**Bench robot for checking threaded holes**

**Who and why**
- Small machine shops check tapped holes by hand, which is slow and often skipped.
- We sell them, from our catalogue, a six-axis collaborative arm that carries a powered thread gauge. It works beside people, without a fence.

**Arm**
- Payload 10 kg at the flange, gauge head included; reach 1300 mm from shoulder to flange face.
- Base and shoulder 120°/s, elbow 180°/s, wrist axes 225°/s.
- A full turn each way on every axis; elbow ±160°.
- Repeats to 0.1 mm.
- Stops when pushed with 100 N at the flange (ISO 10218-1). Holds its load when power fails.
- IP54 for the arm, against dust and coolant mist. The head meets clean, dry parts.

**Gauging**
- GO check of M6 threads, 12 mm deep, in upright holes up to 900 mm from the base axis.
- Finds holes up to 0.4 mm out of place.
- 5 s a hole.
- A tight thread must not break the gauge.

**Fits to**
- Bench top: four M8 threads on a 140 mm square, two 6 mm dowels 156 mm apart. The foot covers at most 200 by 200 mm; cables may stand out past it.
- Tool face: ISO 9409-1-50-4-M6.
- Our cabinet: 48 V, 12 A (30 A for 2 s), CAN, two torque-off lines and one brake line.

**Limits**
- At most 42 kg with head and cables, so that two people can set it up.
- 400 a year.
- Works cost at most €15,000, for a catalogue price near €32,000.
- We are a robot builder with a turning and milling shop. New tooling may cost €150,000 in all. Fitters work alone, one to a bench.

## Design

## What the stretched arm asks

The worst pose is the arm held out level. The payload alone loads the shoulder with 10 kg × 9.81 × 1.30 m = 128 N m. The links add about 150 N m, an estimate until they are weighed, so I design for 280 N m. The elbow carries 10 × 9.81 × 0.679 = 67 N m of payload, and about 122 N m with its links. A wrist axis sees 10 × 9.81 × 0.121 = 12 N m with the load at the flange face.

J1 and J2 cross 152.5 mm above the bench. The links are 621, 558 and 121 mm long. J4, J5 and J6 meet in one point, so position and direction can be solved separately.

## Choices weighed

| Question | Chosen | Loses, and why |
|---|---|---|
| Reducer | Strain wave, hollow | Planetary: 3 arcmin of play is 1.1 mm at 1300 mm, against 0.1 allowed |
| Feeling a push | Torque sensor in each joint | Motor current: at 281 N m the gear loses 281 / 0.75 − 281 = 94 N m, or 72 N at full reach, over half the limit |
| Housings | Sand castings | Die casting: a steel core can't leave the curved forearm. Billet: most of each block becomes chips, against the cost aim |
| Upper arm | Drawn tube between two castings | One casting: its core would be 417 mm longer |
| Tool cables | Outside, in a sleeve | Inside: 8.5 and 6.5 mm cables don't fit the wrist's 8 mm bore |
| Following the thread | Spring float in the head | Moving the arm in step: the gauge advances 10 mm/s and any error loads the thread |

## Three cartridge sizes for six joints

Each joint is a cartridge that one fitter builds and tests at a bench, then screws into its casting from the mouth. Three sizes serve six joints, which keeps batches up and cost down.

The cup stands still on the torque sensor and the rigid ring drives the output, so the ratio is one more than the set's. Gear efficiency is taken as 0.75.

| Joint | Needs, N m | Ratio | Rated / peak, N m | Brake at the joint, N m |
|---|---|---|---|---|
| J1, J2 | 280 (J2) | 161 | 281 / 392 | 3.2 × 161 = 515 |
| J3 | 122 | 161 | 140 / 196 | 1.3 × 161 = 209 |
| J4 to J6 | 12 plus the wrist's own weight | 101 | 31 / 54 | 0.6 × 101 = 61 |

A size 25 set averages only 140 N m, so J2 needs size 32. At 101 to 1 its motor would give 2.6 × 101 × 0.75 = 197 N m, too little. At top speed the motors turn at 3220, 4830 and 3790 rpm and induce at most 37 V, below the 48 V rail.

One crossed roller bearing carries each output. At J1, 280 N m of tilt puts 2 × 280 / 0.1 m = 5.6 kN on a bearing rated at 42.1 kN. A shim picked for each joint sets its nip, while the bearing cap seats solid on the gear housing.

Magnetic rings read motor and output. One step of 19 bits is 2π × 1300 / 524,288 = 0.016 mm at full reach.

## Limbs that are stiff before they are strong

The upper arm is a Ø96 tube with an 87 mm bore, its ends bored to 88 mm for bonded and screwed spigots. Bending there is 280 N m / 25.5 cm³ = 11 MPa before the screw holes raise it. Stiffness decides: the payload bends the tube by 98 N × 0.98 m × 0.417 m / (69 GPa × 1.36 × 10⁻⁶ m⁴) = 0.43 mrad, which drops the flange by about 0.4 mm. The drop repeats, so it can be taught.

The six cast housings have a nominal 4 mm wall, thicker at the upper arm's root. Radial screws tie four of the castings to the neighbouring joint's output flange; a stretched silicone band covers them and closes the running gap with a lip.

## A gauge that finds its hole

A 100 W servo turns a hollow spindle through an Oldham coupling. A cross pin in a slot drives the holder and lets it slide 15 mm against a spring. The arm presses the gauge onto the hole and stands still; the gauge screws itself in as the spring extends. A steel ring on the pin shows the depth to an inductive sensor.

The holder rocks on a 3 mm land. It is 12.4 mm thick and has 0.3 mm of room all round in its front bush. With the gauge pushed fully back, its tip moves 0.3 × 147.5 / 76.5 = 0.58 mm to any side; at rest it moves more. A 12.5 mm holder would move only 0.48 mm, 0.02 mm less than hole and arm can be out together.

Going in, the amplifier allows 0.05 N m over idle drag, so a tight thread stops the gauge. Backing out, the full 0.95 N m peak is available.

## Pieces and how they are made

| Pieces | Material | Process and what it asks |
|---|---|---|
| Base, six housings | A356 | Sand cast; draft, cored hollows, machined seats |
| Arm tube | 6061-T6 | Drawn tube, ends bored |
| Gear and motor housings, brake and encoder plates | 6061-T6 | Turned, milled, drilled; round pilots |
| Output flanges, bearing caps, torque sensors, tool flange | 7075-T6 | Turned, milled, drilled |
| Hubs, cup plates, follower ring | C45 | Turned |
| Rotor shafts, spindle, gauge holder | 42CrMo4 | Turned, milled; the rotor's seal land hardened and ground |
| Bearing shims | 304 | Laser cut |
| Caps, fairings | PC-ABS | Injection moulded; 2.5 mm wall, draft |
| Bands, key mat | Silicone | Moulded |
| Head bodies | 6061-T6 | Turned or milled |

J1 and J2 share one cap, so five cap shapes and four fairing halves need nine plastic moulds. Gear sets, frameless motors, brakes, encoders, bearings, seals, servo and thread gauge are bought.

## Wires that must twist

Power, bus and stop lines run from board to board through the joints' centres. They lie loose in tubes with 12 or 8 mm bores and take each turn as twist. The tool's two cables share a 3550 mm sleeve that slides through three rings and draws on a loop behind the bench. Whether that is enough with J1, J4 and J6 wound up together is still to be tested.

## Building and service

Bearing, hub and output flange go into the gear housing. The motor unit, with brake and torque sensor, closes it; cable tube, encoder plate and drive board follow. The upper arm's tube is bonded and its wires are laid before the cartridges go in. The arm is then built from the base outward, each limb hanging from a hoist, and caps, fairings and head come last. Every drive board is reached by taking off one cap with three screws.

## Check against the brief

- **Payload 10 kg:** to be tested. On estimated link masses J2 needs 280 of its 281 N m with the load at the flange face. There is no margin: each 100 mm that the load stands past the flange adds 10 N m. The motor can hold that, with 290 / 161 = 1.8 of its 2.6 N m, but the gear may average only 281 N m in motion. The controller rule for that isn't in the model yet: with a load far out it must draw the arm in for enough of J2's travel, which slows such work.
- **Reach 1300 mm:** met; the geometry gives √(1300² + 34.5²) = 1300.5 mm. An arm tube 1 mm shorter would miss it by half a millimetre.
- **Speeds:** to be tested. Lifting the full load stretched at 120°/s takes 280 × 2.09 / 0.75 = 780 W, above the continuous 576 W, so it relies on the cabinet's 2 s peak.
- **Ranges:** missed in use. The joints themselves turn this far, but the bench limits J2, and with the head on, the forearm stops J5 short of half a turn either way.
- **Repeats to 0.1 mm; stops at 100 N; IP54:** to be tested. So is the life of the twisting wires. Work without a fence isn't shown to be safe either; it needs a risk assessment of arm, head and workpiece.
- **Holds without power:** met at rest, by the brake ratings; missed in motion until the gears are shown to bear the stop. The brakes can load some gears past their peak, to 515 N m against 484 at J1 and J2 and to 61 against 54 at J4 to J6, so hard stops need testing.
- **12 mm threads:** met, 15 mm of float.
- **Holes 0.4 mm out:** to be tested. The float is 0.58 mm at worst, against 0.4 + 0.1 = 0.5 mm for the hole and the arm's own error.
- **Upright holes at 900 mm:** met; with the tip 20 mm above the bench the limit is √(1179² − 399.5²) = 1109 mm. How close to the base the head can work is to be tested.
- **5 s a hole:** to be tested. Screwing 12 mm in and out takes 2.4 s at 600 rpm.
- **Gauge survives a tight thread:** to be tested at the 0.05 N m limit.
- **Mass 42 kg:** met on an estimated 37 kg, test block included.
- **Foot 200 mm:** met, 178 mm square.
- **Bench and tool face:** met; the base has four holes for M8 on a 140 mm square and two 6 mm dowel holes 156 mm apart, the tool flange four M6 threads on a 50 mm circle, a 31.5 mm recess and a 6 mm pin hole.
- **Cabinet:** met for the lines; 48 V, CAN, two torque-off lines and one brake line have their contacts in the base plug. Its power is judged under Speeds.
- **Cost and tooling:** not costed. Shared cartridges, sand castings and a shared cap serve them. Before release the pieces must be priced against €15,000, and moulds and patterns against €150,000.
- **400 a year:** not shown; it takes 6 × 400 = 2400 cartridges, for which the hours of shop and fitters have to be worked out.
- **One fitter to a bench:** met, with a hoist that carries the limbs. Without it the cartridges would still be one fitter's work, but the whole arm, at about 37 kg, would take two people.

The elbow's M4 mounting screws are 25 mm long and clamp 14 mm, which leaves 25 − 14 = 11 mm of thread in the casting. Screws of 20 mm would leave 6 mm, against the usual 2 × 4 = 8 mm in cast aluminium; if they strip, the forearm falls. By the same rule the M3 mounting screws of J4 to J6 are too short: 16 − 10.5 = 5.5 mm, against 6 mm. They must become 20 mm long, in holes tapped deeper than the present 8.5 mm, before release. Also open: the fitted bands stand about 0.6 mm proud of the skin; moulded 1.5 mm thick instead of 2.1 mm, they would sit flush.

## To do next

None of this is in the model that follows yet. Point 1 holds up its release, as do the longer M3 screws and the pricing named above.

1. Brakes of J1, J2 and J4 to J6: check their highest torque against the gears' limit for single shocks, both from the makers; if it is above, fit weaker ones that still hold the load and stop a falling arm.
2. Buyer: may J2 and J5 fall short of a full turn once the arm is mounted and the head is on?

design.py (build123d, millimetres) builds the pieces and their assembly, and ends with product, the parts list, where each made piece names the folder of its shop programs. Part 1 of 4:

FILE: design.py
"""Six-axis collaborative arm, 10 kg and 1300 mm, with a powered thread gauge on its flange."""
import math
from functools import cache
from types import SimpleNamespace as Sizes

from build123d import *


# ---------------------------------------------------------------- axes
SHOULDER_HEIGHT, UPPER_ARM, FOREARM, WRIST = 152.5, 621, 558, 121
FOREARM_OFFSET, TUBE_OFFSET = 34.5, 184  # beside the base axis
POSE = (0, 28, 72.7, 1.5, 76.3, -30)  # J1 to J6, from the upright arm
MOUTH = (55, 92, 69, 68, 57, 60)  # seam of each joint: J1 above the bench, the others from the axis that they cross
SEAM = 1  # running gap between two links

# ---------------------------------------------------------------- skin
CAST_WALL, CAP_WALL, FOAM, GASKET = 4, 2.5, 1.5, 1  # the gasket as cut and as squeezed
# A pod is the bullet round one joint; z runs from its mouth into it, x points along its side branch.
# rows: z, radius, lean of the centre; seam: height of the cap's slanted rim on the axis, and its slope;
# crown: radius, height and lean of the raised top; scoop: width, lower end and depth of the cap's channel; screws: angle of the cap's pair, and of the third.
BIG_POD = Sizes(mouth=74.5, rows=[(31, 76, 0), (80, 76.5, 0), (130, 74, 1), (168, 68, 3), (193, 58, 6), (207, 44, 7), (213, 24, 7)], seam=(148, 27), crown=(45, 219, 7), scoop=(22, 122, 2.5), screws=(132, -48))
MID_POD = Sizes(mouth=60.5, rows=[(28, 61, 0), (70, 61, 0), (110, 57.5, 1), (146, 51, 3), (168, 43, 5), (180, 32, 6), (185, 17, 6)], seam=(122, 27), crown=(33, 190, 6), scoop=(20, 106, 2), screws=(132, -48))
SMALL_POD = Sizes(mouth=50, rows=[(26, 53.5, 0), (58, 55, 0), (96, 53, 0.5), (130, 48, 2), (156, 39, 3), (170, 28, 4), (175, 15, 4)], seam=(109, 29), crown=(28, 179, 4), scoop=(20, 96, 2), screws=(132, -48))
BLUNT_POD = Sizes(mouth=45.5, rows=[(0, 45.5, 0), (13, 51, 0), (34, 54.5, 0), (62, 54.5, 0), (96, 52.5, 1), (125, 47, 3), (144, 38, 4), (154, 26, 5), (158, 12, 5)], seam=(106, 27), crown=None, scoop=None, screws=(112, -48))
WRIST_POD = Sizes(mouth=45.5, rows=[(28, 48, 0), (62, 51.5, 0), (100, 50, -0.5), (127, 45.5, -2), (146, 38, -1), (155, 27, 0), (158, 16, 0)], seam=(96, 26), crown=(33, 168, 0), scoop=(16, 88, 2), screws=(128, -52))
TAB, TAB_WIDTH, CLIP_T, BOSS_GAP = 1.4, 12, 0.4, 0.7  # the caps' screw tabs, their clip nuts, and the room for these
CROWN_BLEND = 5  # radius between a cap's dome and its crown
COCKPIT_SLOPE = 9  # the wrist's crown is a sloping button panel
# Fairings over the tube's ends. rows: z along the tube, from and to along the joint's axis, half width, fullness
TUBE_D, TUBE_WALL, TUBE_BORE = 96, 4, 87
LOWER_FAIRING = Sizes(rows=[(26, -84, 70, 77, 2.7), (62, -80, 73, 71, 2.35), (106, -68, 72, 64, 2.1)], top=(138, 53), screws=97)
SKIRT = Sizes(end=35, sides=(-43, 35), slope=40, corner=15)  # the lower fairing's skirt ends in round corners
UPPER_FAIRING = Sizes(rows=[(22, -74, 58, 61, 2.6), (55, -72, 61, 60, 2.3), (96, -62, 61, 58, 2)], top=(120, 52.5), screws=86)
# Forearm. rows: z from the elbow, from and to along the wrist's bend axis, half thickness, fullness
FOREARM_ROWS = [(76, -50, 50, 50, 2), (130, -40, 46, 42, 2), (200, -18, 52, 30, 2.2), (280, 14, 80, 26.5, 2.3), (360, 50, 116, 24, 2.3), (430, 78, 148, 25, 2.3), (495, 89, 162, 36, 2.2), (552, 91, 166, 45, 2.2)]
BRANCH_TAPER = {0: 5, 3: 9, 5: 3}
BLEND = (8, 10, 0, 8, 16, 7)  # radius between pod and branch
ROOT_FLARE, ROOT_WALL, ROOT_FADE = 12, 7, (110, 160)  # the upper arm's root is flared and thick; the pod's wall runs out between these heights
UNDER_CREASE = {0: [(4, 2), (2.5, 16), (1.3, 31)], 3: [(5, 2), (3, 10), (1.5, 19)], 5: [(9, 2), (5.5, 11), (2.5, 20)]}  # depth and z at which these blends run out
FAIRINGS = {1: LOWER_FAIRING, 2: UPPER_FAIRING}
TUBE_START = {1: 108, 2: 96}  # from the joint's axis to the tube's end
PORT = {0: 1, 3: 2, 4: 3, 5: 4}  # the joint whose output each branch is screwed to

# ---------------------------------------------------------------- fasteners
PITCH = {2.5: 0.45, 3: 0.5, 4: 0.7, 5: 0.8, 6: 1, 8: 1.25}
CLEAR = {2.5: 2.9, 3: 3.4, 4: 4.5, 5: 5.5, 6: 6.6, 8: 9}
HEAD = {2.5: 4.5, 3: 5.5, 4: 7, 5: 8.5, 6: 10, 8: 13}
BALL = {6001: (12, 28, 8), 6800: (10, 19, 5), 6802: (15, 24, 5), 6803: (17, 26, 5), 6804: (20, 32, 7), 6805: (25, 37, 7)}
PLAY, BOND, TIGHT, LEAD_IN = 0.05, 0.06, 0.01, 0.4  # off a pilot; off a glued seat; off a pressed bearing's seat, or on its journal; chamfer
NIP = 0.2  # gap between output flange and hub, which clamp a bearing ring; more than its width can be under size
SHIM = 0.3  # behind the crossed roller bearing's outer ring; it is picked from 0.2 to 0.45, so that the seated cap nips the ring by 0 to 0.025
RELIEF, SEAL_LEAD_IN = (2, 0.3), 2.5  # width and depth of a grinding relief; length of the cone before a seal's land
SNAP_RING = Sizes(thick=1.2, wide=1.5, groove=1.3, deep=0.35)


# ---------------------------------------------------------------- joint cartridges
def cartridge(**sizes):
    """One size of joint, with the heights of its faces above the pod's mouth. Screw circles are (thread, circle, count), pins (diameter, circle, length), spokes (width, root radius)."""
    j = Sizes(**sizes)
    j.z_face = -SEAM - j.band
    j.z_tube = j.z_face + 10
    j.z_cap = 0.5
    j.z_gear = j.z_cap + j.cap
    j.z_roller = j.z_gear + 1
    j.z_shoulder = j.z_roller + j.roller[2]
    j.z_seat = j.z_gear + j.flange
    j.z_spline = j.z_shoulder + j.hub
    j.z_front = j.z_spline - 2 - BALL[j.front][2]
    j.z_sensor = j.z_spline + j.cup
    j.z_motor = j.z_sensor + j.sensor
    j.z_wall = j.z_motor + 3 + j.shaft_seal[2]
    j.z_stack = j.z_wall + 1 + j.winding
    j.z_plate = j.z_stack + j.stack + j.winding + 2.5
    j.z_brake = j.z_plate + 4
    j.z_rear = j.z_brake - 1 - BALL[j.rear][2]
    j.z_ring = j.z_brake + j.brake[1] + 1
    j.z_encoder = j.z_brake + j.post
    j.z_steady = j.z_encoder + 0.2
    j.z_back = j.z_encoder + ENCODER_PLATE
    j.z_board = j.z_back + BOARD_POST
    return j


ENCODER_PLATE, BOARD_POST, BOARD_D, BOARD_HOLE, BOARD_CIRCLE, BOARD_T = 6, 5, 72, 10, 56, 1.6
BOARD_FLATS, TIE_POST, OUTPUT_POST = 63, (9, 0), 24
BRIDGE_AT, BRIDGE_PAD, HEAT_BOSS = (-2, 15.8), (35, 6, 1.5), 2.8  # the row of power transistors, 1 high, squeezes its pad to 1.2 on a boss of the encoder plate
PINS = {"bus": "+48V +48V +48V PE STOA PE CANH GND GND GND PE SBC STOB CANL", "motor": "U V W", "twin motor": "U V W U V W", "brake": "SBC BRAKE", "encoders": "+3V3 SCK MISO CS1 CS2 GND", "torque": "+3V3 SG+ SG- GND",
        "keys": "+3V3 KEY GND", "lamps": "+24VL RED GREEN BLUE", "tool A": "DI1 DO1 DO2 DO3 +24VA DI3 DI2 GND", "tool B": "DI4 DO4 DO5 DO6 +24VB DI6 DI5 GND",
        "inlet": "+48V GND PE SBC STOA STOB CANH CANL PE"}
PAIR_PINS = {"bus": (7, 14, 6), "inlet": (7, 8, 9)}  # the CAN pair and its screen
DRIVE_SOCKETS = {"J1": (-15, -7), "J2": (19, -7), "J3": (-2, 25), "J4": (-14, 25.5), "J5": (-9, -26), "J6": (3.5, -26), "J7": (28, -12)}  # bus by the tube, bus by the rim, motor, brake, encoders, gauges, keys
POSTS, LEG_SCREWS, BRAKE_SCREWS, HEAD_SCREWS = (60, 180, 300), (45, 165, 285), (0, 120, 240), (150, 330)  # angles
MOTOR_LEAD, BRAKE_LEAD, ENCODER_LEAD, SENSOR_LEAD = 90, 104, 240, 270  # angles at which the leads come out
GAUGE_SEAL, LAMP_SEAL, LEAD_BORE = (3.4, 2), (6, 5), 1.7  # hole and length of the seals round the leads of gauges and lamps
BIG = cartridge(name="32", spigot=126, band=14, radial=(6, 12), axial=(6, 110, 12), output=(6, 66, 8), pocket=50, pilot=32,
                roller=(80, 120, 16), nose=95, seal=(107, 5), cap=9, outer=144, flange=15, mount=(5, 135, 16), tail=127, bore=112, lip=44,
                hub=11, spline=(110, 14, 90), spline_screws=(5, 100, 12), teeth=81.3, cup=38, boss=(60, 30, 5), cup_screws=(8, 45, 8), cup_pins=(5, 51, 14), cup_plate=5,
                sensor=11, spoke=(24, 4), rear_screws=(4, 119.5, 12), shaft=(28, 25.6, 17), shaft_seal=(30, 37, 4), front=6805, rear=6805,
                stator=(85, 63, 51), stack=26, winding=5.5, rim=2.2, barrel=99, posts=92, brake=(71, 19, 65), brake_seat=(24, 22.4), ring=(22, 44, 30), post=30, tube=(15, 12), steady=6802)
MID = cartridge(name="25", spigot=100, band=12, radial=(5, 10), axial=None, output=(5, 48, 8), pocket=34, pilot=27,
                roller=(60, 90, 13), nose=70, seal=(80, 4), cap=7, outer=114.5, flange=11, mount=(4, 107, 16), tail=100, bore=86.5, lip=36,
                hub=9, spline=(85, 10, 67), spline_screws=(4, 75, 12), teeth=63.5, cup=30, boss=(48, 24, 3), cup_screws=(6, 36, 8), cup_pins=(4, 40, 10), cup_plate=5,
                sensor=9, spoke=(20, 4), rear_screws=(3, 93.5, 12), shaft=(22, 20.4, 17), shaft_seal=(24, 32, 4), front=6804, rear=6805,
                stator=(70, 51, 40), stack=18, winding=5, rim=2, barrel=83, posts=76.5, brake=(56, 14, 50), brake_seat=(24, 22.4), ring=(22, 44, 30), post=25, tube=(15, 12), steady=6802)
SMALL = cartridge(name="17", spigot=72, band=10, radial=(4, 16), axial=(4, 60, 8), output=(4, 32, 8), pocket=20, pilot=20,
                  roller=(40, 65, 10), nose=48, seal=(56, 4), cap=5.5, outer=85, flange=8, mount=(3, 79.5, 12), tail=74, bore=61.5, lip=30,
                  hub=6, spline=(60, 6.5, 48), spline_screws=(3, 54, 12), teeth=43.2, cup=24, boss=(34, 19, 3), cup_screws=(4, 26, 8), cup_pins=(3, 28, 8), cup_plate=4,
                  sensor=7, spoke=(11, 3), rear_screws=(3, 68, 8), shaft=(17, 15.4, 12), shaft_seal=(18, 24, 3), front=6802, rear=6803,
                  stator=(50, 35, 26), stack=14, winding=4, rim=1.6, barrel=61.5, posts=BOARD_CIRCLE, brake=(48, 11, 42), brake_seat=(16, 14.6), ring=(14, 34, 22), post=22, tube=(10, 8), steady=6800)
DRIVES = (BIG, BIG, MID, SMALL, SMALL, SMALL)
BAND_T, NOTCH_ROOT, SPOKE_SLIT = 1.5, 1, 4
BAND_LIP = (0.4, 0.3)  # thickness at its tip, and how far the pod pushes it back
BAND_STRETCH = 1.2  # a band's bore is moulded so much under its seat
SPIGOT_LENGTH, SPIGOT_BORE, TUBE_SCREWS, TUBE_SCREW_AT = 26, 72, 8, 10  # the castings' ends inside the tube
TIE_MOUNT = (18, 8, 5)  # length, width and height of the cable tie mount in each of them
KEYS, KEY_D, KEY_BOARD_Z, KEY_BOARD_D, KEY_SCREWS = [(0, 0), (10, 10), (-10, 10), (-10, -10), (10, -10)], 9, 155, 50, [(0, 21.5), (0, -21.5)]
KEY_SOCKET = (-11, -13)

# ---------------------------------------------------------------- base
BASE_SIDE, BASE_CORNER, BASE_EDGE, BASE_FLARE, BASE_BOLTS = 178, 16, 12, 29, 140
INLET_ANGLE, INLET_Z, INLET_SEAT, INLET_PAD = -32, 43.5, 77.5, 43  # the pad on the neck that carries the inlet block: reach of its face, and width
# Inlet block: z from its seat along the socket's axis, y upward. flange and body: width, depth below the axis, length; chin: z at which the underside starts to curve up
INLET = Sizes(top=10, flange=(41, 17, 6), body=(26, 15, 28), corner=3, chin=14, earth=15)  # earth: z of the screw for the bench's earth strap
INLET_REACH, INLET_LEDGE = INLET_SEAT + INLET.body[2], INLET_Z - INLET.flange[1] - 0.2
INLET_SCREWS, INLET_ROOM, INLET_WAY = [(x, y) for x in (-16.8, 16.8) for y in (-12.5, 5.5)], (14, 4, 19), (37, 11.5)  # the room for the leads: width, drop and depth; height and depth of their way into the neck
BASE_HOLLOW, BASE_WELL, BASE_POST, EARTH_SCREW = (130, 24), 67.5, (54, 105), (54, -75)

# ---------------------------------------------------------------- flange unit: z from the flange face toward the tool
FLANGE_D, FLANGE_BORE, LIGHT_Z, FLANGE_SPLIT, FLANGE_STEP = 88, 72, (-56, -48), -16, -9
SOCKET_Z, SOCKET_ANGLES, SOCKET_FLAT = -24, (-45, 45), 41.5
ISO_CIRCLE, ISO_RIM, ISO_RECESS, ISO_PIN = 50, 63, 31.5, 6  # ISO 9409-1-50-4-M6
FLANGE_TOP, FLANGE_WEB = MOUTH[5] - WRIST + SEAM, MOUTH[5] - WRIST - SMALL.z_face
IO_BOARD_D, IO_BOARD_CIRCLE, IO_BOARD_Z = 68, 44, FLANGE_WEB + 8 + BOARD_POST
IO_SOCKETS = {"J1": (-11, -1.5), "J2": (17, 10), "J3": (17, -10), "J4": (-26, 0)}  # bus, the two tool sockets, lamps
IO_PAD_AT, IO_PAD, PLUG_POCKET = (-2, 16.5), (10, 9, 6), (40, 8)  # the pad under the converter, and the room for the bus plug in the tool flange

# ---------------------------------------------------------------- gauge head: z as for the flange, x to its front, y to its plugs
TOOL_TURN = -25
ADAPTER_D, ADAPTER_T = 92, 17
BRACKET, BRACKET_END, BRACKET_BORE = 66, 127, 54
FRONT_PLATE_Z, FRONT_PLATE_T, FRONT_SCREWS = 58, 3, [(y, z) for y in (-20.5, 20.5) for z in (80, 110)]
VENT_D, VENT_PITCH, VENT_Z = 3.5, 6, 53
MOUNT, MOUNT_FLANGE, MOUNT_END, MOUNT_SCREWS = 54, 6, 159, 58
SLEEVE_D, SLEEVE_Z, SLEEVE_THREAD, CONE_TOP, CONE_RIM, HEAD_END = 77, (180, 315), 72, 52, 5, 326
HOLDER_D, HOLDER_Z, HOLDER_CONE = 12.4, (262, 374), 10
GUIDE_D, HOLDER_LAND = 13, 3  # the holder rocks on a short land in the spindle and is free in its bush, so the gauge floats 0.58 to any side
SLEEVE_PILOT = (73, 2)  # these centre cone and lower cap in the sleeve
GAUGE_STEM, GAUGE_THREAD, GAUGE_TIP = 4, (6, 10), 411
SPINDLE_BEARINGS, SPINDLE_D, SPINDLE_Z, SPRING_SEAT, CROSS_PIN_Z, FLOAT = (172, 214), 22, (153, 294), 228, 285, 15
SPRING_D, SPRING_WIRE = 11.5, 0.8
POWER_SOCKET, SIGNAL_SOCKET, POWER_PLUG_Y = (9.5, 113), (-13, 113), 60  # x and z on the socket plate
STAY_Z, STAY_SCREW_Z, STAY_FOOT = 29, 41, (7, 1.5, 23)  # the power plug's stay is screwed on by its foot
SOCKET_FACE, SOCKET_SCREWS = BRACKET / 2 + FRONT_PLATE_T, [(x, z) for x in (-27, 27) for z in (64, 103)]
POWER_STUB, SIGNAL_STUB, STUB_LENGTH = (16, 1.5, 19), (12, 1, 14), 7  # thread, pitch and lock nut of the sockets
WIRING_WINDOW, FRONT_WINDOW = (44, 68, BRACKET_END + 12), (28, 66, 120)  # width, from and to
BLOCK, BLOCK_AT, BLOCK_HOLES = (100, 100, 20), (-797, 67), [(x, y) for x in (-30, 0, 30) for y in (-30, 30)]

# ---------------------------------------------------------------- cable dress
HOLDER_BORE, HOLDER_RING, STRAP_WIDTH, STRAP_T = 36, 45, 16, 3
SADDLE, SADDLE_BAR, SADDLE_TOP, SWIVEL_PIN, HOLDER_REACH = 24, 3, 17.5, 12, 43
ARM_STRAPS, FOREARM_STRAP = (225, 416), 337
HOLDER_SWIVELS, DRESS_BORE = (5, -20, 36), 28
DRESS_FOOT, DRESS_WAY = [620, 100, -60], [0.9, -0.2, -0.3]  # where the cabinet's gland clamps the sleeve
DRESS_SLACK = [[810, 50, -260], [790, 60, -561], [680, 90, -631], [580, 110, -491], [530, 120, -150], [290, 181, 41], [133, 247, 196]]  # the spare length hangs behind the bench
DRESS_ELBOW = [[-111, 284, 651], [-215, 335, 770], [-365, 295, 840], [-512, 172, 740]]
DRESS_WRIST = [[-729, 140, 704], [-847, 153, 675], [-949, 152, 608]]
DRESS_CUFF, POWER_LOOP, FEEDBACK_LOOP = (0, 188, -78), [(0, 139, -40), (0, 79, -14)], [(-30, 171, 10), (-66, 120, 76)]

LINK_1 = Pos(0, 0, SHOULDER_HEIGHT) * Rot(0, 0, POSE[0])
LINK_2 = LINK_1 * Rot(0, -POSE[1], 0)
LINK_3 = LINK_2 * Pos(0, FOREARM_OFFSET, UPPER_ARM) * Rot(0, -POSE[2], 0)
LINK_4 = LINK_3 * Rot(0, 0, POSE[3])
LINK_5 = LINK_4 * Pos(0, 0, FOREARM) * Rot(0, -POSE[4], 0)
LINK_6 = LINK_5 * Pos(0, 0, WRIST) * Rot(0, 0, POSE[5])


def frame(origin, z, x):
    return Plane(origin, x_dir=x, z_dir=z).location


POD_AT = [
    LINK_1 * frame((0, 0, MOUTH[0] - SHOULDER_HEIGHT), (0, 0, 1), (0, 1, 0)),
    LINK_2 * frame((0, MOUTH[1], 0), (0, 1, 0), (0, 0, 1)),
    LINK_2 * frame((0, FOREARM_OFFSET + MOUTH[2], UPPER_ARM), (0, 1, 0), (0, 0, -1)),
    LINK_3 * frame((0, 0, MOUTH[3]), (0, 0, -1), (0, 1, 0)),
    LINK_4 * frame((0, MOUTH[4], FOREARM), (0, 1, 0), (0, 0, -1)),
    LINK_5 * frame((0, 0, MOUTH[5]), (0, 0, -1), (0, 1, 0)),
]
SENSE = (1, -1, -1, -1, -1, -1)  # of each axis against its pod's z
# Height of each pod's side branch above its mouth
BRANCH_Z = (SHOULDER_HEIGHT - MOUTH[0], TUBE_OFFSET - MOUTH[1], TUBE_OFFSET - FOREARM_OFFSET - MOUTH[2], MOUTH[3], -MOUTH[4], MOUTH[5])
PODS = (BIG_POD, BIG_POD, MID_POD, SMALL_POD, BLUNT_POD, WRIST_POD)


def sin(a):
    return math.sin(math.radians(a))


def cos(a):
    return math.cos(math.radians(a))


def tan(a):
    return math.tan(math.radians(a))


def polar(r, a, z=0):
    return Vector(r * cos(a), r * sin(a), z)


def outline(points, plane=Plane.XZ):
    with BuildSketch(plane) as sketch:
        Polygon(*points, align=None)
    return sketch.sketch


def smooth(rows, count):
    """So many rows at even steps of the first size, on a curve through the given ones."""
    rates = [[(v - u) / (b[0] - a[0]) for u, v in zip(a, b)] for a, b in zip(rows, rows[1:])]
    slopes = [rates[0], *([(p + q) / 2 for p, q in zip(a, b)] for a, b in zip(rates, rates[1:])), rates[-1]]
    out = []
    for i in range(count):
        s = rows[0][0] + (rows[-1][0] - rows[0][0]) * i / (count - 1)
        k = max(n for n in range(len(rows) - 1) if rows[n][0] <= s + 1e-9)
        h = rows[k + 1][0] - rows[k][0]
        t = (s - rows[k][0]) / h
        out.append([(1 + 2 * t) * (1 - t) ** 2 * a + t * (1 - t) ** 2 * h * p + t * t * (3 - 2 * t) * b + t * t * (t - 1) * h * q for a, b, p, q in zip(rows[k], rows[k + 1], slopes[k], slopes[k + 1])])
    return out


def oval(x, z0, z1, half, n):
    """A section across x, from z0 to z1 high; n is 2 for an ellipse and more for a fuller one."""
    reach = lambda a: (abs(cos(a)) ** n + abs(sin(a)) ** n) ** (-1 / n)
    points = [Vector(x, half * reach(a) * sin(a), (z0 + z1) / 2 + (z1 - z0) / 2 * reach(a) * cos(a)) for a in range(0, 360, 15)]
    return Wire([Edge.make_spline(points, periodic=True, parameters=list(range(len(points) + 1)))])


def pod_rings(pod, inset, count=16):
    """Radius, lean and z of circles on the pod's belly and dome, inset from its skin."""
    curve = Edge.make_spline([Vector(r, lean, z) for z, r, lean in pod.rows])
    spots = [(curve @ (k / (count - 1)), curve % (k / (count - 1))) for k in range(count)]
    return [p + Vector(-t.Z, 0, t.X).normalized() * inset for p, t in spots]


def on_pod(pod, angle, z):
    """Distance of the skin from the pod's axis."""
    r, lean, _ = min(pod_rings(pod, 0, 200), key=lambda p: abs(p.Z - z))
    return lean * cos(angle) + math.sqrt(r * r - (lean * sin(angle)) ** 2)


def hoops(rings):
    """A smooth body through level circles of (radius, lean, z)."""
    return Solid.make_loft([Wire.make_circle(r, Plane((lean, 0, z), x_dir=(-1, 0, 0))) for r, lean, z in rings])


@cache
def bullet(k, inset=0):
    """Belly and dome of pod k."""
    return hoops(pod_rings(PODS[k], inset))


def seam_plane(k, above=0):
    height, slope = PODS[k].seam
    return Plane((0, 0, height), x_dir=(cos(slope), 0, sin(slope)), z_dir=(-sin(slope), 0, cos(slope))).offset(above)


def beyond(plane, size=700):
    """All that lies on the side to which the plane looks."""
    return Solid.make_box(size, size, size, Plane(plane.from_local_coords((-size / 2, -size / 2, 0)), x_dir=plane.x_dir, z_dir=plane.z_dir))


def cockpit_plane(below=0):
    return Plane((0, 0, WRIST_POD.crown[1]), x_dir=(cos(COCKPIT_SLOPE), 0, sin(COCKPIT_SLOPE)), z_dir=(-sin(COCKPIT_SLOPE), 0, cos(COCKPIT_SLOPE))).offset(-below)


@cache
def cap_skin(k, inset=0):
    """The bullet with the cap's raised crown and its channel."""
    pod = PODS[k]
    if not pod.crown:
        return bullet(k, inset)
    radius, top, lean = pod.crown
    width, low, depth = pod.scoop
    r, z = radius - inset, top - inset
    with BuildPart() as channel:
        with BuildSketch(Plane.YZ):
            with BuildLine():
                half, centre = width / 2 + inset, low + width / 2
                foot, flare = (half * cos(4), centre - half * sin(4)), tan(4) * (top + 20 - centre)
                ThreePointArc((-foot[0], foot[1]), (0, centre - half), foot)
                Polyline(foot, (half + flare, top + 20), (-half - flare, top + 20), (-foot[0], foot[1]))
            make_face()
        extrude(amount=-100)
        add(bullet(k, inset + depth), mode=Mode.SUBTRACT)
    with BuildPart() as crown:
        if pod is WRIST_POD:
            with Locations((0, 0, top - 30)):
                Cone(r + 1, r - 4, 40, align=(Align.CENTER, Align.CENTER, Align.MIN))
            split(bisect_by=cockpit_plane(inset), keep=Keep.BOTTOM)
            fillet(crown.faces().filter_by(GeomType.PLANE).sort_by(Axis.Z)[-1].edges(), 4 - inset)
        else:
            with BuildSketch(Plane((lean, 0, 0), x_dir=(1, 0, 0), z_dir=(0, -1, 0))) as side:
                Polygon((0, top - 24), (r + 2, top - 24), (r - 5, z - 2), (r / 3, z), (0, z), align=None)
                fillet(side.vertices().sort_by(Axis.X)[2], 60)
                fillet(side.vertices().sort_by(Axis.X)[-2], 9 - inset)
            revolve(axis=Axis((lean, 0, 0), (0, 0, 1)))
    if pod is SMALL_POD:  # its crown is too low for a blend
        return (bullet(k, inset) - channel.part + crown.part).solid()
    return (blended(bullet(k, inset), crown.part, CROWN_BLEND + inset) - (channel.part - crown.part)).solid()


def port_x(k):
    """From the axis of pod k to the face that meets the neighbouring joint."""
    return (FOREARM - MOUTH[3] if k == 4 else MOUTH[PORT[k]]) - SEAM


@cache
def branch(k, inset=0):
    """The limb that leaves pod k sideways: a cone to the next joint, a stub for the tube, or the forearm."""
    side = Plane((0, 0, BRANCH_Z[k]), x_dir=(0, 0, -1), z_dir=(1, 0, 0))
    if k == 4:
        return Solid.make_loft([oval(FOREARM - z, BRANCH_Z[k] + a + inset, BRANCH_Z[k] + b - inset, half - inset, n) for z, a, b, half, n in smooth(FOREARM_ROWS, 20)])
    if k == 1:
        return Solid.make_cone(TUBE_D / 2 + ROOT_FLARE - inset, TUBE_D / 2 - inset, TUBE_START[k], side)
    if k == 2:
        return Solid.make_cylinder(TUBE_D / 2 - inset, TUBE_START[k], side)
    joint = PORT[k]
    radius = PODS[joint].mouth - inset
    return Solid.make_cone(radius - BRANCH_TAPER[k], radius + BRANCH_TAPER[k], 2 * (port_x(k) - DRIVES[joint].band), side)


def blended(barrel, limb, radius):
    whole = (barrel + limb).solid()
    return whole.fillet(radius, [e for e in whole.edges() if max(s.distance_to(e @ 0.4) for s in (barrel.shell(), limb.shell())) < 0.01])


@cache
def casting_skin(k):
    """Pod k from its mouth up, blended into its branch."""
    pod = PODS[k]
    crease, radius, _ = pod.rows[0]
    if not crease:  # its belly rounds in to the mouth
        return blended(bullet(k), branch(k), BLEND[k])
    with BuildPart() as skin:
        with BuildSketch(Plane((0, 0, 0), x_dir=(-1, 0, 0), z_dir=(0, 1, 0))):
            with BuildLine():
                Polyline((radius, crease), (0, crease), (0, 0), (pod.mouth, 0))
                if pod is SMALL_POD:
                    Line((pod.mouth, 0), (radius, crease))
                else:
                    TangentArc((pod.mouth, 0), (radius, crease), tangent=(0, 1))
            make_face()
        revolve(axis=Axis.Z)
        add(bullet(k))
    if k in UNDER_CREASE:
        rings = [*((radius - less, 0, z) for less, z in UNDER_CREASE[k]), *pod_rings(pod, 0.5)[1:]]
        return (skin.part + blended(hoops(rings), branch(k), BLEND[k])).solid()
    return blended(skin.part, branch(k), BLEND[k]) if BLEND[k] else (skin.part + branch(k)).solid()


@cache
def fairing_skin(k, inset=0):
    """The fairing round the tube's end at pod k: a skirt that saddles the pod, and a cone."""
    sizes, z = FAIRINGS[k], BRANCH_Z[k]
    top, radius = sizes.top
    rings = [oval(x, z + a + inset, z + b - inset, half - inset, n) for x, a, b, half, n in smooth(sizes.rows, 5)]
    whole = Solid.make_loft(rings) + Solid.make_loft([rings[-1], oval(top - inset + 0.5, z - radius + inset, z + radius - inset, radius - inset, 2)])
    return whole - [beyond(Plane((top - inset + 0.3, 0, 0), z_dir=polar(1, draft))) for draft in (0.7, -0.7)]


# ---------------------------------------------------------------- features
UP, DOWN = Vector(0, 0, 1), Vector(0, 0, -1)
ON_FLOOR = (Align.CENTER, Align.CENTER, Align.MIN)


def broken(profile):
    """A turned profile of (diameter, z) as (radius, z); a third size chamfers that corner."""
    points, out = [Vector(p[0] / 2, p[1]) for p in profile], []
    for k, p in enumerate(points):
        near = (points[k - 1], points[(k + 1) % len(points)])
        out += [p + (q - p).normalized() * profile[k][2] for q in near] if len(profile[k]) > 2 else [p]
    return [(p.X, p.Y) for p in out]


def turn(profile, mode=Mode.ADD):
    revolve(outline(broken(profile)), Axis.Z, mode=mode)


def ring(inner, outer, z0, z1):
    return [(inner, z0), (outer, z0), (outer, z1), (inner, z1)]


def rod(d, at, along, length):
    return Solid.make_cylinder(d / 2, length, Plane(at, z_dir=along))


def spaced(count, first=0):
    return [first + 360 * k / count for k in range(count)]


def circle(d, angles, z):
    return [polar(d / 2, a, z) for a in angles]


def holes(spots, along, d, depth, through=False, tap=None, sink=None, bore=None, ream=False, above=0):
    """Like holes. tap: the pitch of a thread of diameter d; sink: a countersink's diameter; bore: a counterbore's diameter and depth; above: how far the face rises round the mouth."""
    return [Sizes(at=Vector(p), along=Vector(along).normalized(), d=d, depth=depth, through=through, tap=tap, sink=sink, bore=bore, ream=ream, above=above) for p in spots]


def tapped(spots, along, m, depth, **more):
    return holes(spots, along, m, depth, tap=PITCH[m], **more)


def cleared(spots, along, m, depth, sunk=0, **more):
    return holes(spots, along, CLEAR[m], depth, through=True, bore=(HEAD[m] + 0.5, sunk) if sunk else None, **more)


def drill(pattern):
    tools = []
    for h in pattern:
        top, end = -h.above - 0.02, h.depth + 0.02 * h.through
        mouth = [(h.bore[0], top), (h.bore[0], h.bore[1]), (h.d, h.bore[1])] if h.bore else [(h.sink - 2 * top, top), (h.d, (h.sink - h.d) / 2)] if h.sink else [(h.d, top)]
        pilot = [(h.d - h.tap, end), (h.d - h.tap, end + 3 * h.tap)] if h.tap and not h.through else []
        points = [(0, top), *mouth, (h.d, end), *pilot]
        side = Face(Wire.make_polygon([(d / 2, 0, z) for d, z in [*points, (0, points[-1][1])]]))
        tools.append(Plane(h.at, z_dir=h.along).location * Solid.revolve(side, 360, Axis.Z))
    add(tools, mode=Mode.SUBTRACT, clean=False)


def turned(profile, pattern=()):
    with BuildPart() as part:
        turn(profile)
        if pattern:
            drill(pattern)
    return part.part


def flatted(d, across, z):
    """The section of a shaft with two flats."""
    with BuildSketch(Plane.XY.offset(z)) as sketch:
        Circle(d / 2)
        Rectangle(across, d + 1, mode=Mode.INTERSECT)
    return sketch.sketch


# ---------------------------------------------------------------- made pieces of a joint
def radial_angles(j):
    return spaced(j.radial[1], 180 / j.radial[1])


def mount_angles(j, own=False):
    """Four screws of the circle hold the bearing cap; the others go on into the casting."""
    return [a for k, a in enumerate(spaced(j.mount[2])) if (k % (j.mount[2] // 4) == 0) == own]


def screw_circle(screws, z, between=False):
    return circle(screws[1], spaced(screws[2], 180 / screws[2] * between), z)


def output_flange_profile(j):
    return [(j.pocket, j.z_face, 1), (j.spigot - PLAY, j.z_face, 0.8), (j.spigot - PLAY, -SEAM, LEAD_IN), (j.nose, -SEAM), (j.nose, j.z_roller, 0.8), (j.pilot - PLAY, j.z_roller),
            (j.pilot - PLAY, j.z_roller + 3, LEAD_IN), (j.tube[0] + BOND, j.z_roller + 3, LEAD_IN), (j.tube[0] + BOND, j.z_tube), (j.tube[1], j.z_tube), (j.tube[1], j.z_face + 8, 1.2), (j.pocket, j.z_face + 8)]


def output_flange_holes(j, end=False):
    """end: at the arm's two ends, base and flange body are screwed on along the axis. The flanges between have no hole through their rims, which lie outside the seal."""
    m, length = j.output[0], j.z_roller - j.z_face
    own = tapped(screw_circle(j.axial, j.z_face), UP, j.axial[0], j.band, through=True) if end else tapped([(-OUTPUT_POST, 0, j.z_face)] * (j is SMALL), UP, 3, 6)
    return cleared(screw_circle(j.output, j.z_face), UP, m, length, sunk=length - 2 * m) + own


def output_flange_radials(j, end=False):
    return [] if end else [h for a in radial_angles(j) for h in tapped([polar(j.spigot / 2, a, j.z_face + j.band / 2)], polar(-1, a), j.radial[0], 2.5 * j.radial[0] - 0.5)]


def output_flange(j, end=False):
    return turned(output_flange_profile(j), output_flange_holes(j, end) + output_flange_radials(j, end))


def output_hub_profile(j):
    """The front bearing's outer ring slides in its seat, so that the wave washer can preload it."""
    journal, seat, front = j.roller[0], BALL[j.front][1], j.z_roller + NIP
    return [(j.pilot, front, LEAD_IN), (journal, front, LEAD_IN), (journal, j.z_shoulder), (journal + 8, j.z_shoulder), (journal + 8, j.z_shoulder + 0.8), (j.spline[0], j.z_shoulder + 0.8),
            (j.spline[0], j.z_spline, LEAD_IN), (j.spline[2], j.z_spline, LEAD_IN), (j.spline[2], j.z_spline - 2), (seat, j.z_spline - 2, LEAD_IN), (seat, j.z_front - 1), (j.pilot, j.z_front - 1)]


def output_hub_holes(j):
    return (tapped(screw_circle(j.output, j.z_spline - 2), DOWN, j.output[0], j.z_spline - 2 - j.z_roller, through=True)
            + tapped(screw_circle(j.spline_screws, j.z_spline), DOWN, j.spline_screws[0], j.hub - 0.8, through=True))


def output_hub(j):
    return turned(output_hub_profile(j), output_hub_holes(j))


def bearing_cap_profile(j):
    """Its flange lies on the gear housing, so that the mounting screws clamp solid metal down to the casting. Its spigot holds the bearing's outer ring against the shim."""
    lip, floor, flange = j.nose + 2, j.z_roller - j.seal[1] - 0.5, j.z_gear
    return [(lip, j.z_cap), (j.outer, j.z_cap, LEAD_IN), (j.outer, flange), (j.roller[1] - PLAY, flange), (j.roller[1] - PLAY, j.z_roller, 0.3), (j.seal[0], j.z_roller, LEAD_IN), (j.seal[0], floor), (lip, floor)]


def bearing_cap_holes(j):
    """The seats for the heads are open to the rim."""
    m = j.mount[0]
    return holes(screw_circle(j.mount, j.z_cap), UP, CLEAR[m], j.cap, through=True, bore=(HEAD[m] + 3.5, m))


def bearing_cap(j):
    return turned(bearing_cap_profile(j), bearing_cap_holes(j))


def shim_diameters(j):
    return j.bore, j.roller[1] - 0.4


def bearing_shim(j):
    return turned(ring(*shim_diameters(j), 0, SHIM))


def gear_housing_profile(j):
    return [(j.roller[1], j.z_gear, LEAD_IN), (j.outer, j.z_gear, LEAD_IN), (j.outer, j.z_seat, LEAD_IN), (j.tail - PLAY, j.z_seat), (j.tail - PLAY, j.z_sensor, LEAD_IN),
            (j.bore, j.z_sensor, LEAD_IN), (j.bore, j.z_shoulder + SHIM), (j.roller[1], j.z_shoulder + SHIM)]


def gear_housing_holes(j):
    m, d, _ = j.mount
    return (cleared(circle(d, mount_angles(j), j.z_gear), UP, m, j.flange) + tapped(circle(d, mount_angles(j, True), j.z_gear), UP, m, j.flange, through=True)
            + tapped(screw_circle(j.rear_screws, j.z_sensor, True), DOWN, j.rear_screws[0], 10))


def gear_housing(j):
    return turned(gear_housing_profile(j), gear_housing_holes(j))


def torque_sensor_profile(j):
    front, back, outer = j.z_sensor - 1.5, j.z_motor - 1.5, j.tail - 0.4
    return [(j.boss[1], j.z_sensor), (j.boss[0], j.z_sensor), (j.boss[0], front, LEAD_IN), (j.bore - PLAY, front, LEAD_IN), (j.bore - PLAY, j.z_sensor), (outer, j.z_sensor),
            (outer, j.z_motor), (j.bore, j.z_motor, LEAD_IN), (j.bore, back), (j.boss[1], back)]


def sensor_radii(j):
    """Of the hub and of the rim."""
    return j.boss[0] / 2 + 2, j.bore / 2 - 2


def sensor_windows(j):
    """Four slit spokes carry the torque, at 100 MPa or less at the joint's peak and 130 on a brake stop."""
    (hub, rim), (width, root) = sensor_radii(j), j.spoke
    with BuildSketch(Plane.XY.offset(j.z_sensor - 2)) as sketch:
        Circle(rim)
        Circle(hub, mode=Mode.SUBTRACT)
        with PolarLocations(0, 4):
            Rectangle(rim + 1, width, align=(Align.MIN, Align.CENTER), mode=Mode.SUBTRACT)
        fillet(sketch.vertices(), root)
        with PolarLocations((hub + rim) / 2, 4):
            SlotOverall(rim - hub - 3, SPOKE_SLIT)
    return sketch.sketch


def cup_pins(j, z):
    """Two dowels between the screws clock the cup on the sensor."""
    return circle(j.cup_pins[1], spaced(2, 180 / j.cup_screws[2]), z)


def torque_sensor_holes(j):
    back = j.z_motor - 1.5
    return (tapped(screw_circle(j.cup_screws, back), DOWN, j.cup_screws[0], j.sensor - 1.5, through=True) + cleared(screw_circle(j.rear_screws, j.z_motor, True), DOWN, j.rear_screws[0], j.sensor)
            + holes(cup_pins(j, back), DOWN, j.cup_pins[0], j.sensor - 1.5, through=True, ream=True))


def torque_sensor(j):
    with BuildPart() as part:
        turn(torque_sensor_profile(j))
        extrude(sensor_windows(j), j.sensor + 2, mode=Mode.SUBTRACT)
        drill(torque_sensor_holes(j))
    return part.part


def motor_housing_profile(j):
    """Only the seal's case stops on the wall; its lip stands free."""
    nose, floor, coil, outer, stop = j.z_motor - 1.2, j.z_motor + 2, j.stator[0] - 2 * j.rim + 1, j.tail - 0.4, j.shaft_seal[1] - 2
    return [(stop, floor), (j.bore - 4, floor), (j.bore - 4, nose), (j.bore - PLAY, nose, LEAD_IN), (j.bore - PLAY, j.z_motor), (outer, j.z_motor), (outer, j.z_motor + 6), (j.barrel, j.z_motor + 6),
            (j.barrel, j.z_plate, 0.3), (j.stator[0] + BOND, j.z_plate, LEAD_IN), (j.stator[0] + BOND, j.z_stack), (coil, j.z_stack), (coil, j.z_wall), (j.shaft_seal[1], j.z_wall, LEAD_IN),
            (j.shaft_seal[1], floor + 1), (stop, floor + 1)]


def motor_housing_holes(j):
    return (cleared(screw_circle(j.rear_screws, j.z_motor, True), UP, j.rear_screws[0], 6) + holes(circle(j.rear_screws[1], [SENSOR_LEAD], j.z_motor), UP, GAUGE_SEAL[0], 6, through=True)
            + tapped(circle(j.posts, sorted(BRAKE_SCREWS + LEG_SCREWS), j.z_plate), DOWN, 3, 9))


def motor_housing_notches(j):
    """Ways out for the leads: angle, width, z of the floor, and the way to the open side."""
    return [(SENSOR_LEAD, 5, j.z_motor + 6 - GAUGE_SEAL[1], DOWN), (MOTOR_LEAD, 10, j.z_stack + j.stack, UP)]


def notch(j, angle, width, z):
    """That of the gauges' lead stays inside the rim, which keeps the grease in."""
    inner, outer = (j.bore / 2 - 2, j.tail / 2 - 3.7) if z < j.z_stack else (j.stator[0] / 2 - 2, j.stator[0] / 2 + 12)
    with BuildSketch(Plane.XY.offset(z)) as sketch:
        with Locations(polar((inner + outer) / 2, angle)):
            SlotCenterToCenter(outer - inner, width, rotation=angle)
    return sketch.sketch


def motor_housing(j):
    with BuildPart() as part:
        turn(motor_housing_profile(j))
        for angle, width, z, way in motor_housing_notches(j):
            extrude(notch(j, angle, width, z), 10, dir=way, mode=Mode.SUBTRACT)
        drill(motor_housing_holes(j))
    return part.part


def seal_land(j):
    """From and to. It is hardened, and plunge ground so that no feed spiral pumps."""
    return j.z_motor + 1, j.z_stack - RELIEF[0]


def rotor_shaft_profile(j, stock=0):
    """The seal's land is larger than the wave generator's seat, so that the lip passes clear of the flats. Both journals are tight in their bearings. stock: on the land, for grinding."""
    front, rear, bore, land, start = BALL[j.front][0], BALL[j.rear][0], j.shaft[2], j.shaft_seal[0] + 2 * stock, seal_land(j)[0] - SEAL_LEAD_IN
    magnet, collar, end = j.stator[2] - BOND, j.z_stack + j.stack, j.z_ring + 2.5
    cone = SEAL_LEAD_IN * (land - j.shaft[0]) / (j.shaft_seal[0] - j.shaft[0])
    return [(bore, j.z_front), (front + TIGHT, j.z_front, LEAD_IN), (front + TIGHT, j.z_spline - 2), (j.shaft[0], j.z_spline - 2, 0.3), (j.shaft[0], start), (land, start + cone), (land, j.z_stack), (magnet, j.z_stack, LEAD_IN),
            (magnet, collar), (magnet + 3, collar), (magnet + 3, collar + 1.5), (rear + 2.5, collar + 1.5), (rear + 2.5, j.z_rear), (rear + TIGHT, j.z_rear), (rear + TIGHT, j.z_brake + 1.4, 0.3), (j.brake_seat[0], j.z_brake + 1.4),
            (j.brake_seat[0], j.z_ring, 0.3), (j.ring[0] - BOND, j.z_ring), (j.ring[0] - BOND, end, 0.3), (bore, end)]


def rotor_shaft_groove(j):
    """Diameter, from and to: its snap ring holds the rear bearing on the shaft."""
    return BALL[j.rear][0] - 2 * SNAP_RING.deep, j.z_brake - 1, j.z_brake - 1 + SNAP_RING.groove


def rotor_shaft_relief(j):
    """Diameter, from and to: the grinding wheel runs out in it."""
    return j.shaft_seal[0] - 2 * RELIEF[1], seal_land(j)[1], j.z_stack


def rotor_shaft_flats(j):
    """Across, from and to: they drive the wave generator and the brake disc."""
    return [(j.shaft[1], j.z_spline - 2, j.z_spline + j.spline[1] + 2), (j.brake_seat[1], j.z_brake + 1.4, j.z_ring)]


def rotor_shaft(j):
    with BuildPart() as part:
        turn(rotor_shaft_profile(j))
        for root, *groove in (rotor_shaft_groove(j), rotor_shaft_relief(j)):
            turn(ring(root, root + 2, *groove), Mode.SUBTRACT)
        for across, z0, z1 in rotor_shaft_flats(j):
            with Locations((across / 2 + 2, 0, z0), (-across / 2 - 2, 0, z0)):
                Box(4, 30, z1 - z0, align=ON_FLOOR, mode=Mode.SUBTRACT)
    return part.part


def brake_plate_profile(j):
    """The rear bearing is the fixed one: it takes the wave generator's thrust on this plate's shoulder one way, and on the brake's spigot the other."""
    seat, pilot, nose = BALL[j.rear][1] - TIGHT, j.z_plate - 1.2, j.z_rear - 1.2
    boss = BALL[j.rear][1] + 5
    return [(boss - 8, nose), (boss, nose, 0.3), (boss, pilot), (j.stator[0], pilot, LEAD_IN), (j.stator[0], j.z_plate), (j.barrel + 1, j.z_plate), (j.barrel + 1, j.z_brake, 0.3),
            (seat, j.z_brake, LEAD_IN), (seat, j.z_rear), (boss - 8, j.z_rear)]


def brake_plate_holes(j):
    return cleared(circle(j.posts, sorted(BRAKE_SCREWS + LEG_SCREWS), j.z_brake), DOWN, 3, 4) + tapped(circle(j.brake[2], BRAKE_SCREWS, j.z_brake), DOWN, 3, 5.2, through=True)


def brake_plate(j):
    return turned(brake_plate_profile(j), brake_plate_holes(j))


def encoder_plate_profile(j, stock=0):
    """A cup over the brake, whose wall is milled away to three legs. They lead the drive board's heat down into the motor housing. stock: for the boss on its back.
    The tube's bearing is bonded in from the brake's side against a lip, and the encoder reader shuts it in."""
    _, d, width = BALL[j.steady]
    seat, lip, wall, floor, back = d + BOND / 2, d - 3, j.posts - 6, j.z_steady + width, j.z_back + stock
    return [(seat, j.z_encoder, LEAD_IN), (wall, j.z_encoder), (wall, j.z_brake, 0.3), (j.barrel + 1, j.z_brake, 0.3), (j.barrel + 1, back), (lip, back), (lip, floor), (seat, floor)]


def leg_gap(j):
    return round(0.55 * j.posts)


def heat_boss(j):
    with BuildSketch(Plane.XY.offset(j.z_back)) as sketch:
        with Locations(BRIDGE_AT):
            Rectangle(*BRIDGE_PAD[:2])
    return sketch.sketch


def encoder_plate_holes(j):
    return (cleared(circle(j.posts, LEG_SCREWS, j.z_back), DOWN, 3, j.z_back - j.z_brake) + tapped(circle(j.ring[1] + 8, HEAD_SCREWS, j.z_back), DOWN, 3, ENCODER_PLATE, through=True)
            + tapped(circle(BOARD_CIRCLE, POSTS, j.z_back), DOWN, 3, ENCODER_PLATE + (j is SMALL), through=j is not SMALL))


def encoder_plate(j):
    with BuildPart() as part:
        turn(encoder_plate_profile(j))
        with BuildSketch(Plane.XY.offset(j.z_brake)):
            with PolarLocations(j.posts / 2, len(POSTS)):
                Rectangle(j.posts / 2, leg_gap(j))
        extrude(amount=j.post, mode=Mode.SUBTRACT)
        extrude(heat_boss(j), HEAT_BOSS)
        drill(encoder_plate_holes(j))
    return part.part


def cup_plate_profile(j):
    """It is smaller than the cup's boss, and its edge is broken, so that it stays off the flexing floor."""
    face = j.z_sensor - j.boss[2]
    return [(j.boss[1], face - j.cup_plate), (j.boss[0] - 0.5, face - j.cup_plate), (j.boss[0] - 0.5, face, 0.5), (j.boss[1], face)]


def cup_plate_holes(j):
    return cleared(screw_circle(j.cup_screws, j.z_sensor - j.boss[2]), DOWN, j.cup_screws[0], j.cup_plate)


def cup_plate(j):
    return turned(cup_plate_profile(j), cup_plate_holes(j))

def cable_tube_profile(j):
    """Drawn tube, turned down at both ends. It bottoms in the output flange, and its rear shoulder sets the height of the encoder ring."""
    (seat, bore), neck, shoulder, end = j.tube, j.z_roller + 3.5, j.z_ring + 3.5, j.z_back + 0.5
    return [(bore, j.z_tube, 0.3), (seat, j.z_tube, 0.3), (seat, neck), (seat + 1, neck), (seat + 1, shoulder), (seat - 2 * TIGHT, shoulder), (seat - 2 * TIGHT, end, 0.3), (bore, end, 0.5)]


def cable_tube(j):
    return turned(cable_tube_profile(j))


def band_profile(k):
    """It is stretched over the radial screws. Its greased lip shuts the running gap. It is drawn as moulded, into its seat and into the pod's face."""
    j, d = DRIVES[k], 2 * PODS[k].mouth
    bore, (thick, press) = d - 2 * BAND_T - BAND_STRETCH, BAND_LIP
    return [(bore, j.z_face), (d, j.z_face), (d - 0.3, -SEAM), (bore - 0.3 + 2 * thick, press), (bore - 0.3, press)]


def band(k):
    return turned(band_profile(k))


def disc_board(d, hole, spots, screw=3.2, flats=None):
    with BuildPart() as part:
        with BuildSketch():
            Circle(d / 2)
            if flats:
                Rectangle(d, flats, mode=Mode.INTERSECT)
            if hole:
                Circle(hole / 2, mode=Mode.SUBTRACT)
            with Locations(*spots):
                Circle(screw / 2, mode=Mode.SUBTRACT)
        extrude(amount=BOARD_T)
    return part.part


def make_drive_board():
    return disc_board(BOARD_D, BOARD_HOLE, [*circle(BOARD_CIRCLE, POSTS, 0), TIE_POST], flats=BOARD_FLATS)


def make_shoulder_drive_board():
    return make_drive_board()


def make_flange_board():
    return disc_board(IO_BOARD_D, BOARD_HOLE, [*circle(IO_BOARD_CIRCLE, BRAKE_SCREWS, 0), TIE_POST])


def make_button_board():
    return disc_board(KEY_BOARD_D, 0, KEY_SCREWS, 2.4)


# ---------------------------------------------------------------- bought pieces of a joint
def roller_ring(j, outer):
    bore, d, width = j.roller
    pitch, z0, z1, side = (bore + d) / 2, j.z_roller, j.z_shoulder, 1 if outer else -1
    race = [(pitch + 3 * side, z1), (pitch + 0.05 * side, z1 - 1), (pitch + 0.05 * side, z1 - width / 4), (pitch + 4 + 0.05 * side, z0 + width / 2), (pitch + 0.05 * side, z0 + width / 4), (pitch + 0.05 * side, z0 + 1), (pitch + 3 * side, z0)]
    return turned([(d if outer else bore, z0, 0.3), (d if outer else bore, z1, 0.3), *race])


def inner_race(number):
    bore, d, _ = BALL[number]
    return bore + 0.32 * (d - bore)


def ball_ring(number, outer):
    """The outer ring carries the balls, which run in the inner ring's track."""
    bore, d, width = BALL[number]
    race, balls = (inner_race(number) + 0.1 * outer - less for less in (0, 0.8))
    track = [(race, width), (race, 0.8 * width), (balls, width / 2), (race, 0.2 * width), (race, 0)]
    return turned([(d, 0, 0.3), (d, width, 0.3), *track] if outer else [(bore, 0), (bore, width), *track])


def lip_seal(shaft, d, width, z, way=1):
    """Its back stands at z; its lip and open side look the given way, toward the grease."""
    web, heel, lip = (z + way * h for h in (1, width - 1, width))
    return turned([(shaft + 1, z), (d, z, 0.3), (d, lip, 0.3), (d - 1.6, lip), (d - 1.6, web), (shaft + 2.4, web), (shaft + 2.4, lip), (shaft, lip), (shaft, heel)])


def output_seal(j):
    return lip_seal(j.nose, *j.seal, j.z_roller - j.seal[1] - 0.5)


def input_seal(j):
    return lip_seal(*j.shaft_seal, j.z_wall, -1)


def snap_ring(shaft):
    root = shaft - 2 * SNAP_RING.deep
    with BuildPart() as part:
        revolve(outline(broken(ring(root, root + 2 * SNAP_RING.wide, 0, SNAP_RING.thick))), Axis.Z, 340)
    return part.part


def lead_seal(hole, length):
    """A rubber plug round four thin leads, with two ribs that press on its hole."""
    return turned([(LEAD_BORE, 0), *((1.1 * hole if k % 2 else hole - 0.2, length * k / 4) for k in range(5)), (LEAD_BORE, length)])


def wave_spring(j):
    d = BALL[j.front][1]
    return turned(ring(d - 4, d - 0.4, j.z_front - 1, j.z_front))


def circular_spline(j):
    d, width, pilot = j.spline
    z = j.z_spline
    return turned([(j.teeth + 0.2, z - 1.8), (pilot - PLAY, z - 1.8, 0.3), (pilot - PLAY, z), (d, z), (d, z + width, 0.3), (j.teeth + 0.2, z + width)], cleared(screw_circle(j.spline_screws, z), UP, j.spline_screws[0], width))


def flexspline(j):
    d, bore, thick = j.boss
    z = j.z_sensor - thick
    return turned([(j.teeth - 1, j.z_spline), (j.teeth, j.z_spline), (j.teeth, z + 0.6), (d - PLAY, z + 0.6), (d - PLAY, j.z_sensor), (bore, j.z_sensor), (bore, z), (j.teeth - 1, z)],
                  cleared(screw_circle(j.cup_screws, z), UP, j.cup_screws[0], thick) + holes(cup_pins(j, z), UP, j.cup_pins[0], thick, through=True))


def wave_generator(j):
    z0, z1, hub, nose = j.z_spline, j.z_spline + j.spline[1], j.shaft[0] + 7, inner_race(j.front) - 0.1
    with BuildPart() as part:
        turn([(0, z0 - 2), (nose, z0 - 2), (nose, z0 - 1.5), (hub, z0 - 1.5), (hub, z0), (j.teeth - 1.2, z0, 0.3), (j.teeth - 1.2, z1, 0.3), (j.teeth * 0.7, z1), (j.teeth * 0.7, z0 + 4), (hub, z0 + 4), (hub, z1 + 2), (0, z1 + 2)])
        extrude(flatted(j.shaft[0] + BOND, j.shaft[1] + 2 * BOND, z0 - 2), j.spline[1] + 4, mode=Mode.SUBTRACT)
    return part.part


def stator(j):
    d, gap, _ = j.stator
    z0, z1, coil = j.z_stack, j.z_stack + j.stack, d - 2 * j.rim - 1
    return turned([(gap + 1, z0 - j.winding, 1), (coil, z0 - j.winding, 1), (coil, z0), (d, z0), (d, z1), (coil, z1), (coil, z1 + j.winding, 1), (gap + 1, z1 + j.winding, 1), (gap + 1, z1), (gap, z1), (gap, z0), (gap + 1, z0)])


def rotor(j):
    return turned(ring(j.stator[2], j.stator[1] - 1.2, j.z_stack, j.z_stack + j.stack))


def brake_body(j):
    d, length, screws = j.brake
    z, bore, spigot = j.z_brake, j.brake_seat[0] + 6, BALL[j.rear][1]
    return turned([(bore, z), (spigot - 3, z), (spigot - 3, z - 1), (spigot - PLAY, z - 1), (spigot - PLAY, z), (d, z), (d, z + length, 0.5), (bore, z + length), (bore, z + 4.1), (screws - 8, z + 4.1), (screws - 8, z + 1.4), (bore, z + 1.4)],
                  holes(circle(screws, BRAKE_SCREWS, z + length), DOWN, 3.2, length, through=True, bore=(7, length - 3)))


def brake_disc(j):
    with BuildPart() as part:
        turn([(0, j.z_brake + 1.5), (j.brake[2] - 9, j.z_brake + 1.5), (j.brake[2] - 9, j.z_brake + 4), (j.brake_seat[0] + 4, j.z_brake + 4), (j.brake_seat[0] + 4, j.z_brake + 8), (0, j.z_brake + 8)])
        extrude(flatted(j.brake_seat[0] + BOND, j.brake_seat[1] + BOND, j.z_brake), 10, mode=Mode.SUBTRACT)
    return part.part


def motor_encoder_ring(j):
    bore, d, inner = j.ring
    return turned([(bore, j.z_ring), (d, j.z_ring), (d, j.z_encoder - 3), (inner + 2, j.z_encoder - 3), (inner + 2, j.z_ring + 2.5), (bore, j.z_ring + 2.5)])


def output_encoder_ring(j):
    return turned(ring(j.tube[0] + BOND, j.ring[2], j.z_ring + 3.5, j.z_encoder - 3))


def encoder_head(j):
    """A board with a reader over each ring."""
    _, d, inner = j.ring
    with BuildPart() as part:
        with BuildSketch(Plane.XY.offset(j.z_encoder - BOARD_T)):
            Circle(d / 2 + 2)
            SlotOverall(d + 15, 9, rotation=HEAD_SCREWS[0])
            Circle(j.tube[0] / 2 + 1.5, mode=Mode.SUBTRACT)
        extrude(amount=BOARD_T)
        with Locations((d / 2 - 2.5, 0, j.z_encoder - 2.5), (2.5 - inner / 2, 0, j.z_encoder - 2.5)):
            Box(3.5, 5, 1, align=ON_FLOOR)
        with Locations(Pos(polar(d / 2 + 2.5, ENCODER_LEAD, j.z_encoder - 4.5)) * Rot(0, 0, ENCODER_LEAD)):
            Box(4, 6, 4.5, align=ON_FLOOR)
        drill(cleared(circle(d + 8, HEAD_SCREWS, j.z_encoder), DOWN, 3, BOARD_T))
    return part.part


def strain_gauges(j):
    """A foil ring with a gauge pair on each spoke."""
    hub, _ = sensor_radii(j)
    with BuildPart() as part:
        with BuildSketch(Plane.XY.offset(j.z_motor - 1.5)):
            Circle(hub - 0.3)
            with PolarLocations(hub + 2, 4):
                Rectangle(7, j.spoke[0] - 1)
            Circle(hub - 2.5, mode=Mode.SUBTRACT)
        extrude(amount=0.3)
        with Locations(polar(hub + 2, SENSOR_LEAD, j.z_motor - 1.2)):
            Box(5, 4, 2.6, align=ON_FLOOR)
    return part.part


# ---------------------------------------------------------------- fasteners
def socket_head(profile, key, top, depth):
    with BuildPart() as part:
        turn(profile)
        with BuildSketch(Plane.XY.offset(top)):
            RegularPolygon(key / 2, 6, major_radius=False)
        extrude(amount=-depth, mode=Mode.SUBTRACT)
    return part.part


def cap_screw(m, length):
    return socket_head([(0, -length), (m, -length), (m, 0), (HEAD[m], 0), (HEAD[m], m), (0, m)], 0.8 * m, m, 0.55 * m)


def button_screw(m, length):
    d, high = {3: (5.7, 1.65), 4: (7.6, 2.2), 6: (10.5, 3.3)}[m]
    return socket_head([(0, -length), (m, -length), (m, 0), (d, 0), (d, 0.15 * high), (0.85 * d, 0.55 * high), (0.45 * d, high), (0, high)], 0.62 * m, high, 0.6 * high)


def sunk_screw(length):
    return socket_head([(0, -length), (3, -length), (3, -1.86), (6.72, 0), (0, 0)], 2, 0, 1.3)


def post(length, stud, m):
    """A hexagon standoff, tapped at its top, with its stud below z = 0."""
    with BuildPart() as part:
        with BuildSketch():
            RegularPolygon(HEAD[m] / 2, 6, major_radius=False)
        extrude(amount=length)
        add(rod(m, (0, 0, 0), DOWN, stud))
        add(rod(m, (0, 0, length), DOWN, min(length - 0.5, 8)), mode=Mode.SUBTRACT)
    return part.part


def gap_pad(sizes):
    with BuildPart() as part:
        Box(*sizes, align=ON_FLOOR)
    return part.part


def thin_nut(m, across, high):
    with BuildPart() as part:
        with BuildSketch():
            RegularPolygon(across / 2, 6, major_radius=False)
            Circle(m / 2, mode=Mode.SUBTRACT)
        extrude(amount=high)
    return part.part


CLIP_EYE, CLIP_BORE = (0, -8.5, 3.7), 5.5


def make_cable_clip():
    with BuildPart() as part:
        with BuildSketch(Plane.YZ):
            with Locations((-2, 1)):
                Rectangle(12, 2)
            with Locations(CLIP_EYE[1:]):
                Circle(CLIP_BORE / 2 + 0.9)
                Circle(CLIP_BORE / 2, mode=Mode.SUBTRACT)
        extrude(amount=4, both=True)
        drill(cleared([(0, 0, 0)], UP, 4, 2))
    return part.part


def make_tie_mount():
    """It lies along z in a spigot's bore, with the tie's slot across it. Its back is drawn with the bed of epoxy that fits it to the bore."""
    long, wide, high = TIE_MOUNT
    with BuildPart() as part:
        with BuildSketch():
            Circle(SPIGOT_BORE / 2 - BOND / 2)
            with Locations((SPIGOT_BORE / 2, 0)):
                RectangleRounded(2 * high, wide, 1, mode=Mode.INTERSECT)
        extrude(amount=long / 2, both=True)
        with Locations((SPIGOT_BORE / 2 - high / 2, 0, 0)):
            Box(1.6, wide, 4, mode=Mode.SUBTRACT)
    return part.part


def make_circlip():
    with BuildPart() as part:
        revolve(outline(broken(ring(11.5, 15.5, SPINDLE_BEARINGS[0] - 1, SPINDLE_BEARINGS[0]))), Axis.Z, 330)
    return part.part


def diamond_dowel(d, length, head):
    """Its head is relieved to two lands, which face along y."""
    with BuildPart() as part:
        turn([(0, 0), (d - 0.03, 0, 0.3), (d - 0.03, head), (d + 0.02, head), (d + 0.02, length, 0.3), (0, length)])
        with BuildSketch():
            Circle(d)
            Polygon((0.35 * d, 0), (0, 0.9 * d), (-0.35 * d, 0), (0, -0.9 * d), mode=Mode.SUBTRACT)
        extrude(amount=head, mode=Mode.SUBTRACT)
    return part.part
